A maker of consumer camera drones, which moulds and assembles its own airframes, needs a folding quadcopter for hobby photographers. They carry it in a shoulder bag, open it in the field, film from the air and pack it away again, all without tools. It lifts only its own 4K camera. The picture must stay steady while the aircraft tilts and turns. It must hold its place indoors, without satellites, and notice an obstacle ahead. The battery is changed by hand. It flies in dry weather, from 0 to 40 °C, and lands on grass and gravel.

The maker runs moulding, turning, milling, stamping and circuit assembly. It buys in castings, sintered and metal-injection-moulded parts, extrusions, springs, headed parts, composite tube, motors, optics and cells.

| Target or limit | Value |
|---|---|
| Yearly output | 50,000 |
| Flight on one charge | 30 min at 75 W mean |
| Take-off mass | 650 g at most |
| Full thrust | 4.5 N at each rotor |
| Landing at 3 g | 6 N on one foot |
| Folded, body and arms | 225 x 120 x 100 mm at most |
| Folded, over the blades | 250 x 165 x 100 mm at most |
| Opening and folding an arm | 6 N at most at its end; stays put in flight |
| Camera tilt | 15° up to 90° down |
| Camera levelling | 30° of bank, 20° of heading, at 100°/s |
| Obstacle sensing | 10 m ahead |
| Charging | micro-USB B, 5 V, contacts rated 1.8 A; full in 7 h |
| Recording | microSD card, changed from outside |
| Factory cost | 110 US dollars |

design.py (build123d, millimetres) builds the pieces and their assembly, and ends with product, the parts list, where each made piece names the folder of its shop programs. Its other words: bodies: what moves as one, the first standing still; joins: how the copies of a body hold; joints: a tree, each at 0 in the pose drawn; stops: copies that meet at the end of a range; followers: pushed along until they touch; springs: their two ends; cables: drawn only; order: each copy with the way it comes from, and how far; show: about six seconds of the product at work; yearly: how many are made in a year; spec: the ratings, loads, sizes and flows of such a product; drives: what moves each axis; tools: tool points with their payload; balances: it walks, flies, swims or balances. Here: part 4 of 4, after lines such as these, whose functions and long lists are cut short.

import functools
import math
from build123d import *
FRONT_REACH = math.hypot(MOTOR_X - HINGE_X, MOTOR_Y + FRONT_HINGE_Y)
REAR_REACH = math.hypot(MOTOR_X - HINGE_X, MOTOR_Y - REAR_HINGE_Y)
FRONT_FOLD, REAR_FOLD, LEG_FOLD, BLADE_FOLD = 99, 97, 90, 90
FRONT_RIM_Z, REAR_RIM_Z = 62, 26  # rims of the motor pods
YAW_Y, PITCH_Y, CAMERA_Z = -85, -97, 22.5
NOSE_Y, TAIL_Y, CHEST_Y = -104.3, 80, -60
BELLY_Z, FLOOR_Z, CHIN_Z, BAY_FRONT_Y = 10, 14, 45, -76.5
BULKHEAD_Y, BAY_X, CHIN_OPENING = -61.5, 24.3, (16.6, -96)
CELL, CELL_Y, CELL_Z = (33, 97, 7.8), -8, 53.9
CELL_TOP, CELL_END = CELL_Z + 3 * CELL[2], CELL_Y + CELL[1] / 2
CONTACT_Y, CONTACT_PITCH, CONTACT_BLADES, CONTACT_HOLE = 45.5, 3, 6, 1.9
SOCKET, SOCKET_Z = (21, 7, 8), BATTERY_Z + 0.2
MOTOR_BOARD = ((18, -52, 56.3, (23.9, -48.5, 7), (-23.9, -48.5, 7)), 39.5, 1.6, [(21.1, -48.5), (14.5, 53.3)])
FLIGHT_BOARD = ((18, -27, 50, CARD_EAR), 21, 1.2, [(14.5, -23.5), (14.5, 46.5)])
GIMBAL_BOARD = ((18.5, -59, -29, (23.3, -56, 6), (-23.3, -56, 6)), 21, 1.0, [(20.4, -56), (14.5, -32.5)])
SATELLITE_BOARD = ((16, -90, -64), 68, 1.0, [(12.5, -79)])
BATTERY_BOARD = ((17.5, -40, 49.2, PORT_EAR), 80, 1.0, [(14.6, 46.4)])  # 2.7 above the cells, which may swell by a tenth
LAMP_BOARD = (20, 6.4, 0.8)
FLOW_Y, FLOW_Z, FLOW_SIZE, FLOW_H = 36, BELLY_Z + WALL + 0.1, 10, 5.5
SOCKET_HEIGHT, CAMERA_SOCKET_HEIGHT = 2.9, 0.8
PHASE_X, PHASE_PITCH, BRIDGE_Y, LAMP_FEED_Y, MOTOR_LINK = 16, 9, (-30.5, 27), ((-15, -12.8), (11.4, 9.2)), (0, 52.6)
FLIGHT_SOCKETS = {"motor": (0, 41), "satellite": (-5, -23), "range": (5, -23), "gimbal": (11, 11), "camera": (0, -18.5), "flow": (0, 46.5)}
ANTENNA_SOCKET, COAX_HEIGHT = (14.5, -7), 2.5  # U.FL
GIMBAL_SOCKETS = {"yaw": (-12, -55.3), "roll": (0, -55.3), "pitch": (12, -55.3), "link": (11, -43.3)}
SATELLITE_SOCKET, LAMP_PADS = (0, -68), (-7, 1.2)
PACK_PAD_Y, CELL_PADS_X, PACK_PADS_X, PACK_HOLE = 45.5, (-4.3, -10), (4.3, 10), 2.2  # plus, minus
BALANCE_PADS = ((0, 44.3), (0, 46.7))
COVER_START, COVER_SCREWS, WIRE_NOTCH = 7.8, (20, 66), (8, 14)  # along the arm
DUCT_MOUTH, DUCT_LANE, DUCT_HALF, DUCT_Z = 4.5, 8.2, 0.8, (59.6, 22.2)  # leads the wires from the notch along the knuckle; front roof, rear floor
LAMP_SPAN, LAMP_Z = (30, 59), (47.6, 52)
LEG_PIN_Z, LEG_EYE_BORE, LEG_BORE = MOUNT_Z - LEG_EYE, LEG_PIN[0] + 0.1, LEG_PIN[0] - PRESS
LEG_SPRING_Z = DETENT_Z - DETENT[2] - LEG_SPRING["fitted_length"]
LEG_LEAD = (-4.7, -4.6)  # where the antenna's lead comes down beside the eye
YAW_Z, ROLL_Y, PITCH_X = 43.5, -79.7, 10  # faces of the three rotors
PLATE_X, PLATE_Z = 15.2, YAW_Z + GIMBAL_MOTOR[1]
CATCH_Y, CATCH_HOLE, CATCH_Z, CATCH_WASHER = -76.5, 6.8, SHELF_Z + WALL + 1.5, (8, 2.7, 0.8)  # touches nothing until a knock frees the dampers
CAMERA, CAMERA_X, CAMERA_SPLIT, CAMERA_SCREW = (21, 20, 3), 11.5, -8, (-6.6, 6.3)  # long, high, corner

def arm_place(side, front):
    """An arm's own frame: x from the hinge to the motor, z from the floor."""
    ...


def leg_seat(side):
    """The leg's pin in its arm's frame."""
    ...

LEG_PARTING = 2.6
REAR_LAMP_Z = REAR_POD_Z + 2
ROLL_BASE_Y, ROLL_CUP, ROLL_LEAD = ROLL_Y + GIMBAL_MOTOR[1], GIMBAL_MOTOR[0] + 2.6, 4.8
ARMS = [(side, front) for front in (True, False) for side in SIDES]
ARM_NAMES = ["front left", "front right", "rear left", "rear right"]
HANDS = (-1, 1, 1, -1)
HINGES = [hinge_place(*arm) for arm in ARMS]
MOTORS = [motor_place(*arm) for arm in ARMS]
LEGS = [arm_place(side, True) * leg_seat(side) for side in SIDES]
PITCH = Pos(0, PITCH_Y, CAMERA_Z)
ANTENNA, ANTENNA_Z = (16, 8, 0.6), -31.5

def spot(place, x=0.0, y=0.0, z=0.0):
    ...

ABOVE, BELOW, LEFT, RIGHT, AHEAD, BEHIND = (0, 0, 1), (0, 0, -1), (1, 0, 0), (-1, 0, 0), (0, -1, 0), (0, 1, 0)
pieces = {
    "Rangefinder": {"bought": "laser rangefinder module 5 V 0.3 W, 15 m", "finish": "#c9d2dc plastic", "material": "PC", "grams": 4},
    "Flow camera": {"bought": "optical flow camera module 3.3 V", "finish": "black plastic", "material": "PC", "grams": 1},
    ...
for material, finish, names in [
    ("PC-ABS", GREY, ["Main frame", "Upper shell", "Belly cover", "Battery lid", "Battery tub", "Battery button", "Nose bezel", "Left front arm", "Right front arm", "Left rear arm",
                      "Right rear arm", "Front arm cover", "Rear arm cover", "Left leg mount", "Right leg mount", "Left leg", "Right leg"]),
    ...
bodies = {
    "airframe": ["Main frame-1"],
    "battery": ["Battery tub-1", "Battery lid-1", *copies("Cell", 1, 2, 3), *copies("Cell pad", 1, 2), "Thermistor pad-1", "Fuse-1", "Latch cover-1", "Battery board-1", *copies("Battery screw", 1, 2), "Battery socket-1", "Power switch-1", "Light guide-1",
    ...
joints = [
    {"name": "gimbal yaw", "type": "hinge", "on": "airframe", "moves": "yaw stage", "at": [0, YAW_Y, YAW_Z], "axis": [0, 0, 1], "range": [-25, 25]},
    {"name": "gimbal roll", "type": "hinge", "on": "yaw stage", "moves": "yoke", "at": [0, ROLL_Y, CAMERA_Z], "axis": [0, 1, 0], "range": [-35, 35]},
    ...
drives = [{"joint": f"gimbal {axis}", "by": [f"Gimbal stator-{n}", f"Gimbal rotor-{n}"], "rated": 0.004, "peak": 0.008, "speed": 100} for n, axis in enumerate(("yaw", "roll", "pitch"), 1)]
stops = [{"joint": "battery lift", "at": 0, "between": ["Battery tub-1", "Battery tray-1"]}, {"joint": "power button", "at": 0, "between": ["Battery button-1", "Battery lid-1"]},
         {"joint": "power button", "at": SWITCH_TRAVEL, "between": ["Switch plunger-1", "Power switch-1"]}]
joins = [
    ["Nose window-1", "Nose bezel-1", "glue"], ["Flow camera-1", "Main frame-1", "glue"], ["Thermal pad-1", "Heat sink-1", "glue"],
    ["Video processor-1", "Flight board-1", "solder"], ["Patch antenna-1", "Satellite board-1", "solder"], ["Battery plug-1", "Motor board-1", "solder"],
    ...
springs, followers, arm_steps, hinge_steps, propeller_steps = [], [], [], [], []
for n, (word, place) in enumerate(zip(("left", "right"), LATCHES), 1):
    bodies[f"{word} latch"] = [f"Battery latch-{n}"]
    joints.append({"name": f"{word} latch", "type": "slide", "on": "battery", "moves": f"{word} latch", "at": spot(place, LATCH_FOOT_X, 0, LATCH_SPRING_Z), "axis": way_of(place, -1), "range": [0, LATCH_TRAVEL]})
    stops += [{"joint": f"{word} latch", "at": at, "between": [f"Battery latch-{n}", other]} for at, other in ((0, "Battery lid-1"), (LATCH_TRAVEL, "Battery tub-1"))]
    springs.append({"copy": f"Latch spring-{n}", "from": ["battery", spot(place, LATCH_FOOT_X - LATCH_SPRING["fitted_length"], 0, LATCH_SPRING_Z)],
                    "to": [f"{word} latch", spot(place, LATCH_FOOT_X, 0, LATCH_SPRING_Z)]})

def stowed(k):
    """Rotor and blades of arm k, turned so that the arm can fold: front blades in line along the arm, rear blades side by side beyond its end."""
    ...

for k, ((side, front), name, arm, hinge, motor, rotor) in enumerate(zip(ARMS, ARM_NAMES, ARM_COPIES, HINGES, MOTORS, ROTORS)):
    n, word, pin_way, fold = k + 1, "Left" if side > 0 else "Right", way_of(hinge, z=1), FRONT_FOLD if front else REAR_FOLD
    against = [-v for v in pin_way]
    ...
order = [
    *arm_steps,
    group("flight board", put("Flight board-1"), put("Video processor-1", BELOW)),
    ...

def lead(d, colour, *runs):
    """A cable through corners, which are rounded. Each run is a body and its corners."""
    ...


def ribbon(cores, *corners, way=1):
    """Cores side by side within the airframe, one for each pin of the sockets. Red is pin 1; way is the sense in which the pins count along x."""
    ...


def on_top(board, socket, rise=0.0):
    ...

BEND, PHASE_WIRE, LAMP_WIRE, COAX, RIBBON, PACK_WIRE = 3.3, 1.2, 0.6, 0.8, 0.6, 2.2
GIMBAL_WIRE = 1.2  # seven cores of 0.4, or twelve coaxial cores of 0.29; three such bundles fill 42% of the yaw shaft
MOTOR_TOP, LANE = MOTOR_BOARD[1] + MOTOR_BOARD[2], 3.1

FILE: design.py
def arm_leads(k):
    """Phases, lamp pair and antenna lead lie one above the other along the arm, and run through its duct and along the knuckle into the body."""
    (side, front), name = ARMS[k], ARM_NAMES[k]
    reach, rim, toward = (FRONT_REACH, FRONT_RIM_Z, 1) if front else (REAR_REACH, REAR_RIM_Z, -1)

    def run(z, *points):
        turn, height = WIRE_NOTCH[1] + 0.4, z - HINGES[k].position.Z
        duct = [spot(HINGES[k], x, side * toward * DUCT_LANE, height + 0.7 * (not front)) for x in (turn + LANE - DUCT_LANE, DUCT_MOUTH)]
        return (f"{name} arm", *[spot(arm_place(side, front), x, side * y, w) for x, y, w in (*points, (turn, toward * LANE, z))], *duct)

    def inside(z, *points):
        way_in = [(23.4, -69.5, z), (23.4, -58.5 + 0.55 * (z - 53.6), z)] if front else [(19, 71, z), (19, 62 + 0.6 * (z - 23), z)]
        return ("airframe", *[(side * x, y, w) for x, y, w in (*way_in, *points)])

    def down_to(z, x):
        """In front the wires drop past the tray's edge, and lie along the motor board."""
        return [(23.2, -49.5 + 0.3 * (z - 53.6), z - 10.3), (x, -43, z - 10.3)]

    leads = []
    for i in range(3):
        y, pad = toward * 1.35 * (1 - i), BRIDGE_Y[not front] + toward * (i - 1) * PHASE_PITCH
        if front:
            z = 56.1 + 1.3 * i
            start = [(reach - 8.1, y, rim + 1.6), (reach - 9.9, y, rim - 0.2), (reach - 9.9, y, 55), (reach - 16.5, y, 55), (COVER_SCREWS[1] + 3.5, LANE, z)]
            end = [*down_to(z, 19.6), *[(19.6, pad - 4.5, z - 10.3)] * (i > 0)]
        else:
            z = 24.5 + 1.3 * i
            start = [(reach - 8.1, y, rim + 1.6), (reach - 11.1, y, 24.6), (reach - 16.5, y, 24.6), (COVER_SCREWS[1] + 3.5, -LANE, z)]
            end = [(17 + 1.3 * i, v, MOTOR_TOP + 2.7) for v in (58, pad + 4)]
        leads.append(lead(PHASE_WIRE, "black", run(z, *start), inside(z, *end, (PHASE_X, pad, MOTOR_TOP))))
    for i in range(2):
        hole = i if side < 0 else 1 - i  # the arms are handed and the lamp board is not: on the left, the plus lead takes the other hole
        pad, y = LAMP_FEED_Y[not front][i], LAMP_PADS[1] * (1 - 2 * hole)
        if front:
            z, x = 54.4 + 0.7 * i, sum(LAMP_SPAN) / 2 + LAMP_PADS[0]
            start = [(x, y, LAMP_Z[1] + LAMP_BOARD[2]), (x - 2, y, z), (x - 10, LANE, z)]
            end = [*down_to(z, 20.6), (20.6, pad - 4, z - 10.3)]
        else:
            z, v = 22.8 + 0.7 * i, -1.6 + 0.7 * hole
            start = [(reach - y, LAMP_PADS[0], REAR_LAMP_Z + LAMP_BOARD[2]), (reach - 5, -5.4 + 0.9 * hole, 19), (reach - 9.35, v, 19), (reach - 9.35, v, 23.55), (reach - 15, v, 23.55), (COVER_SCREWS[1] + 5, -LANE, z)]
            end = [(18.9 + 0.7 * i, v, MOTOR_TOP + 1.5) for v in (56, pad + 2)]
        leads.append(lead(LAMP_WIRE, "black", run(z, *start), inside(z, *end, (PHASE_X, pad, MOTOR_TOP))))
    if front:
        z, hole, y = 53.6, (leg_seat(1) * Pos(*LEG_LEAD, 0)).position, side * LEG_LEAD[1]
        in_leg = (f"{name} leg", spot(LEGS[k], LEG_PARTING - 0.3 - ANTENNA[2], y / 2, ANTENNA_Z + 3), spot(LEGS[k], 0, y, LEG_SPRING_Z - 2), spot(LEGS[k], -1.6, y, -8))
        start = [(hole.X, hole.Y, LEG_PIN_Z - 1), (hole.X, hole.Y, 52), (reach - 15, 1.5, 52.6), (COVER_SCREWS[1] + 6, LANE, z)]
        end = [(23.2, -56.5, 36), (17, -51.5, 31), (17, -20, 28), (*ANTENNA_SOCKET, FLIGHT_BOARD[1] + FLIGHT_BOARD[2] + COAX_HEIGHT)]
        leads.append(lead(COAX, "black", in_leg, run(z, *start), inside(z, *end)))
    return leads


DROP_Y, UNDER_FLOOR = BULKHEAD_Y - 1.9, FLOOR_Z - 1.8


def up_bulkhead(x, lane):
    """From under the frame's floor up the bulkhead's face."""
    return [(x, DROP_Y, UNDER_FLOOR), (x, DROP_Y, 22), (lane, DROP_Y, 38)]


def from_socket(axis, lane):
    x, y = GIMBAL_SOCKETS[axis]
    return [(x, y, GIMBAL_BOARD[1] - SOCKET_HEIGHT), (x, y, UNDER_FLOOR), *up_bulkhead(x, lane)]


def through_yaw(x, start):
    """Over the gimbal plate, down the yaw motor's hollow shaft and down behind the roll motor. The middle lead lies inside the other two."""
    lane, (y, nested) = start[-1][0], (YAW_Y - 0.4, 0) if x else (YAW_Y + 0.75, 1.25)
    over, under = PLATE_Z + 6.8 - nested, YAW_Z - 6.2 + nested
    return (("airframe", *start, (lane, DROP_Y, over), (lane, CATCH_Y - 2, over), (x, y, over)), ("yaw stage", (x, y, under), (x, -66.3 - nested, under), (x, -66.3 - nested, CAMERA_Z + ROLL_LEAD * (not x))))


def in_yoke(*points):
    return ("yoke", *[spot(PITCH, *point) for point in points])


PACK_BOARD_Z, SOCKET_TOP = BATTERY_BOARD[1], SOCKET_Z + SOCKET[2]
CAMERA_PLUG = [(*FLIGHT_SOCKETS["camera"], FLIGHT_BOARD[1] - CAMERA_SOCKET_HEIGHT), (0, FLIGHT_SOCKETS["camera"][1] - 8, UNDER_FLOOR), (-6, -45, UNDER_FLOOR)]


def plugged(name, rise):
    """The first two corners of a lead that leaves a socket on top of the flight board."""
    return on_top(FLIGHT_BOARD, FLIGHT_SOCKETS[name]), on_top(FLIGHT_BOARD, FLIGHT_SOCKETS[name], rise)


# Rails: 11.1 V from the three cells, 7 A in hover and 36 A in bursts, through the battery board (50 A fuse, monitor that trips at 44 A, thermistor, switches, button),
#   16 AWG leads and the blade connector to the motor board; 5 V 2 A from the motor board's converter; 3.3 V from a regulator on each board; 0.9, 1.35 and 1.8 V
#   for the video processor on the flight board. The battery's button wakes the monitor, and cuts every drive. The charger works through the same switches and shunt.
# Rotors, 9 A each at most: a sensorless bridge with gate drivers on the motor board, whose controller reads its own shunt and holds that limit; three soldered
#   leads through the arm. No encoders or brakes.
# Lamps, 5 V 35 mA each: the motor board's switch, two soldered leads. Antennas in the legs: a coaxial lead each to the flight board's radio.
# Flow camera (3.3 V), rangefinder (5 V), satellite board (5 V), motor board (5 V, 11.1 V, throttles) and gimbal board (11.1 V, serial line, and the bus of the
#   camera's inertial sensor, which no other chip shares): a ribbon each from the flight board.
# Gimbal motors, 11.1 V 0.5 A each, and their Hall sensors: a driver and two inputs on the gimbal board, seven cores each. Camera, 3.3 V: twelve fine coaxial
#   wires from the flight board. Each of these bundles, and each coaxial lead, is drawn as one cable
# From the duct on, each arm's wires share a black braided sleeve. Open or folded they need the same length, and roll between the two as a loop beside the knuckle.
#   Sleeves, plugs and the dabs of silicone that relieve the leads' ends are not drawn
cables = [
    *[cable for k in range(len(ARMS)) for cable in arm_leads(k)],
    lead(GIMBAL_WIRE, "black", ("airframe", *from_socket("yaw", -8), (-8, DROP_Y, PLATE_Z - 0.8), (-8, -72, PLATE_Z - 0.8), (-3.5, YAW_Y + 6, PLATE_Z - 0.8))),
    lead(GIMBAL_WIRE, "black", *through_yaw(0, from_socket("roll", -4.8)), ("yaw stage", (0, ROLL_BASE_Y, CAMERA_Z + ROLL_LEAD))),
    lead(GIMBAL_WIRE, "black", *through_yaw(0.65, from_socket("pitch", -3.5)), in_yoke((0.65, 14.5, 0), (3.4, 14.5, 6.1), (15.4, 14.5, 6.1), (16.2, 6.3, 3))),
    lead(GIMBAL_WIRE, "grey", *through_yaw(-0.65, [*CAMERA_PLUG, *up_bulkhead(-6, -6.1)]),
         in_yoke((-0.65, 14.5, 0), (-3.4, 14.5, 6.1), (-19.4, 11.6, 5.2), (-19.4, 0, 0)), ("camera", spot(PITCH, -5, 0, 0))),
    *ribbon(6, *plugged("satellite", 8), (0, -54, 34), (0, -54, 47.6), (0, DROP_Y, 47.6), (0, DROP_Y, 55), (*SATELLITE_SOCKET, 59), (*SATELLITE_SOCKET, SATELLITE_BOARD[1] - SOCKET_HEIGHT)),
    *ribbon(4, *plugged("range", 5), (5, -53.5, 31), (5, -53.5, 47.6), (5, DROP_Y, 47.6), (5, DROP_Y, 57), (5, NOSE_Y + 10.8, 57)),
    *ribbon(6, (*FLIGHT_SOCKETS["flow"], FLIGHT_BOARD[1] - SOCKET_HEIGHT), (*FLIGHT_SOCKETS["flow"], UNDER_FLOOR), (0, FLOW_Y + FLOW_SIZE / 2, UNDER_FLOOR), way=-1),
    *ribbon(12, *plugged("motor", 5), (0, 58.5, 31), (0, 58.5, 47.5), on_top(MOTOR_BOARD, MOTOR_LINK, 3.5), on_top(MOTOR_BOARD, MOTOR_LINK)),
    *ribbon(8, *plugged("gimbal", 3.5), on_top(GIMBAL_BOARD, GIMBAL_SOCKETS["link"], 3.7), on_top(GIMBAL_BOARD, GIMBAL_SOCKETS["link"])),
    *[lead(PACK_WIRE, colour, ("battery", (x, CELL_END, z), (x, PACK_PAD_Y, z + 5), (x, PACK_PAD_Y, PACK_BOARD_Z))) for colour, x, z in zip(("red", "black"), CELL_PADS_X, (71, 61.6))],
    lead(PACK_WIRE, "red", ("battery", (-4.5, CONTACT_Y, SOCKET_TOP), (-4.5, CONTACT_Y, 63), (PACK_PADS_X[0], PACK_PAD_Y, 74), (PACK_PADS_X[0], PACK_PAD_Y, PACK_BOARD_Z))),
    lead(PACK_WIRE, "black", ("battery", (4.5, CONTACT_Y, SOCKET_TOP), (4.5, CONTACT_Y, 63), (PACK_PADS_X[1], PACK_PAD_Y, 72), (PACK_PADS_X[1], PACK_PAD_Y, PACK_BOARD_Z))),
    *[lead(LAMP_WIRE, "white", ("battery", (v, CELL_END, z), (v, CELL_END + 1.3, z + 2), (v, CELL_END + 1.3, 74), (x, y, 78), (x, y, PACK_BOARD_Z)))
      for (x, y), v, z in zip(BALANCE_PADS, (-1, 1), (CELL_Z + CELL[2], CELL_Z + 2 * CELL[2]))],
]


def spun(turns):
    return {f"{name} rotor": 360 * turns * hand for name, hand in zip(ARM_NAMES, HANDS)}


STOWED = stowed(0) | stowed(1) | stowed(2) | stowed(3)
PARKED = {name: angle + STOWED[name] for name, angle in spun(9).items()}
show = [
    {"move": {**spun(3), "gimbal pitch": 90}, "seconds": 1.2, "steady": True},
    {"move": {**spun(6), "gimbal pitch": 10, "gimbal yaw": 22}, "seconds": 1.2, "steady": True},
    {"move": {**PARKED, "gimbal yaw": 0, "gimbal roll": 25}, "seconds": 1.2, "steady": True},
    {"move": {**STOWED, **PARKED, "gimbal pitch": 0, "gimbal roll": 0}, "seconds": 0.8},
    {"move": {f"{name} fold": REAR_FOLD for name in ARM_NAMES[2:]}, "seconds": 1},
    {"move": {f"{name} fold": FRONT_FOLD for name in ARM_NAMES[:2]}, "seconds": 1},
]

# Full thrust on a front and a rear rotor, and a landing at 3 g on a leg; the right side is the mirror of the left.
loads = [*[{"on": f"Motor base-{k + 1}", "newtons": 4.5, "way": list(ABOVE), "at": spot(MOTORS[k])} for k in (0, 2)],
         {"on": "Left leg-1", "newtons": 6, "way": list(ABOVE), "at": spot(LEGS[0], LEG_PARTING, 0, -LEG_PIN_Z)}]

product = {
    "name": "Folding camera quadcopter", "yearly": 50000, "pieces": pieces, "bodies": bodies, "joins": joins, "joints": joints, "stops": stops, "followers": followers, "springs": springs,
    "drives": drives, "cables": cables, "order": order, "show": show, "balances": True,
    "tools": [{"on": "Lens-1", "at": spot(PITCH, y=-CAMERA[0] / 2), "payload_kg": 0}],  # it carries nothing but its own camera
    "spec": {"grams": 585, "volts": 11.1, "watts": 75, "run_hours": 0.5, "loads": loads},
}
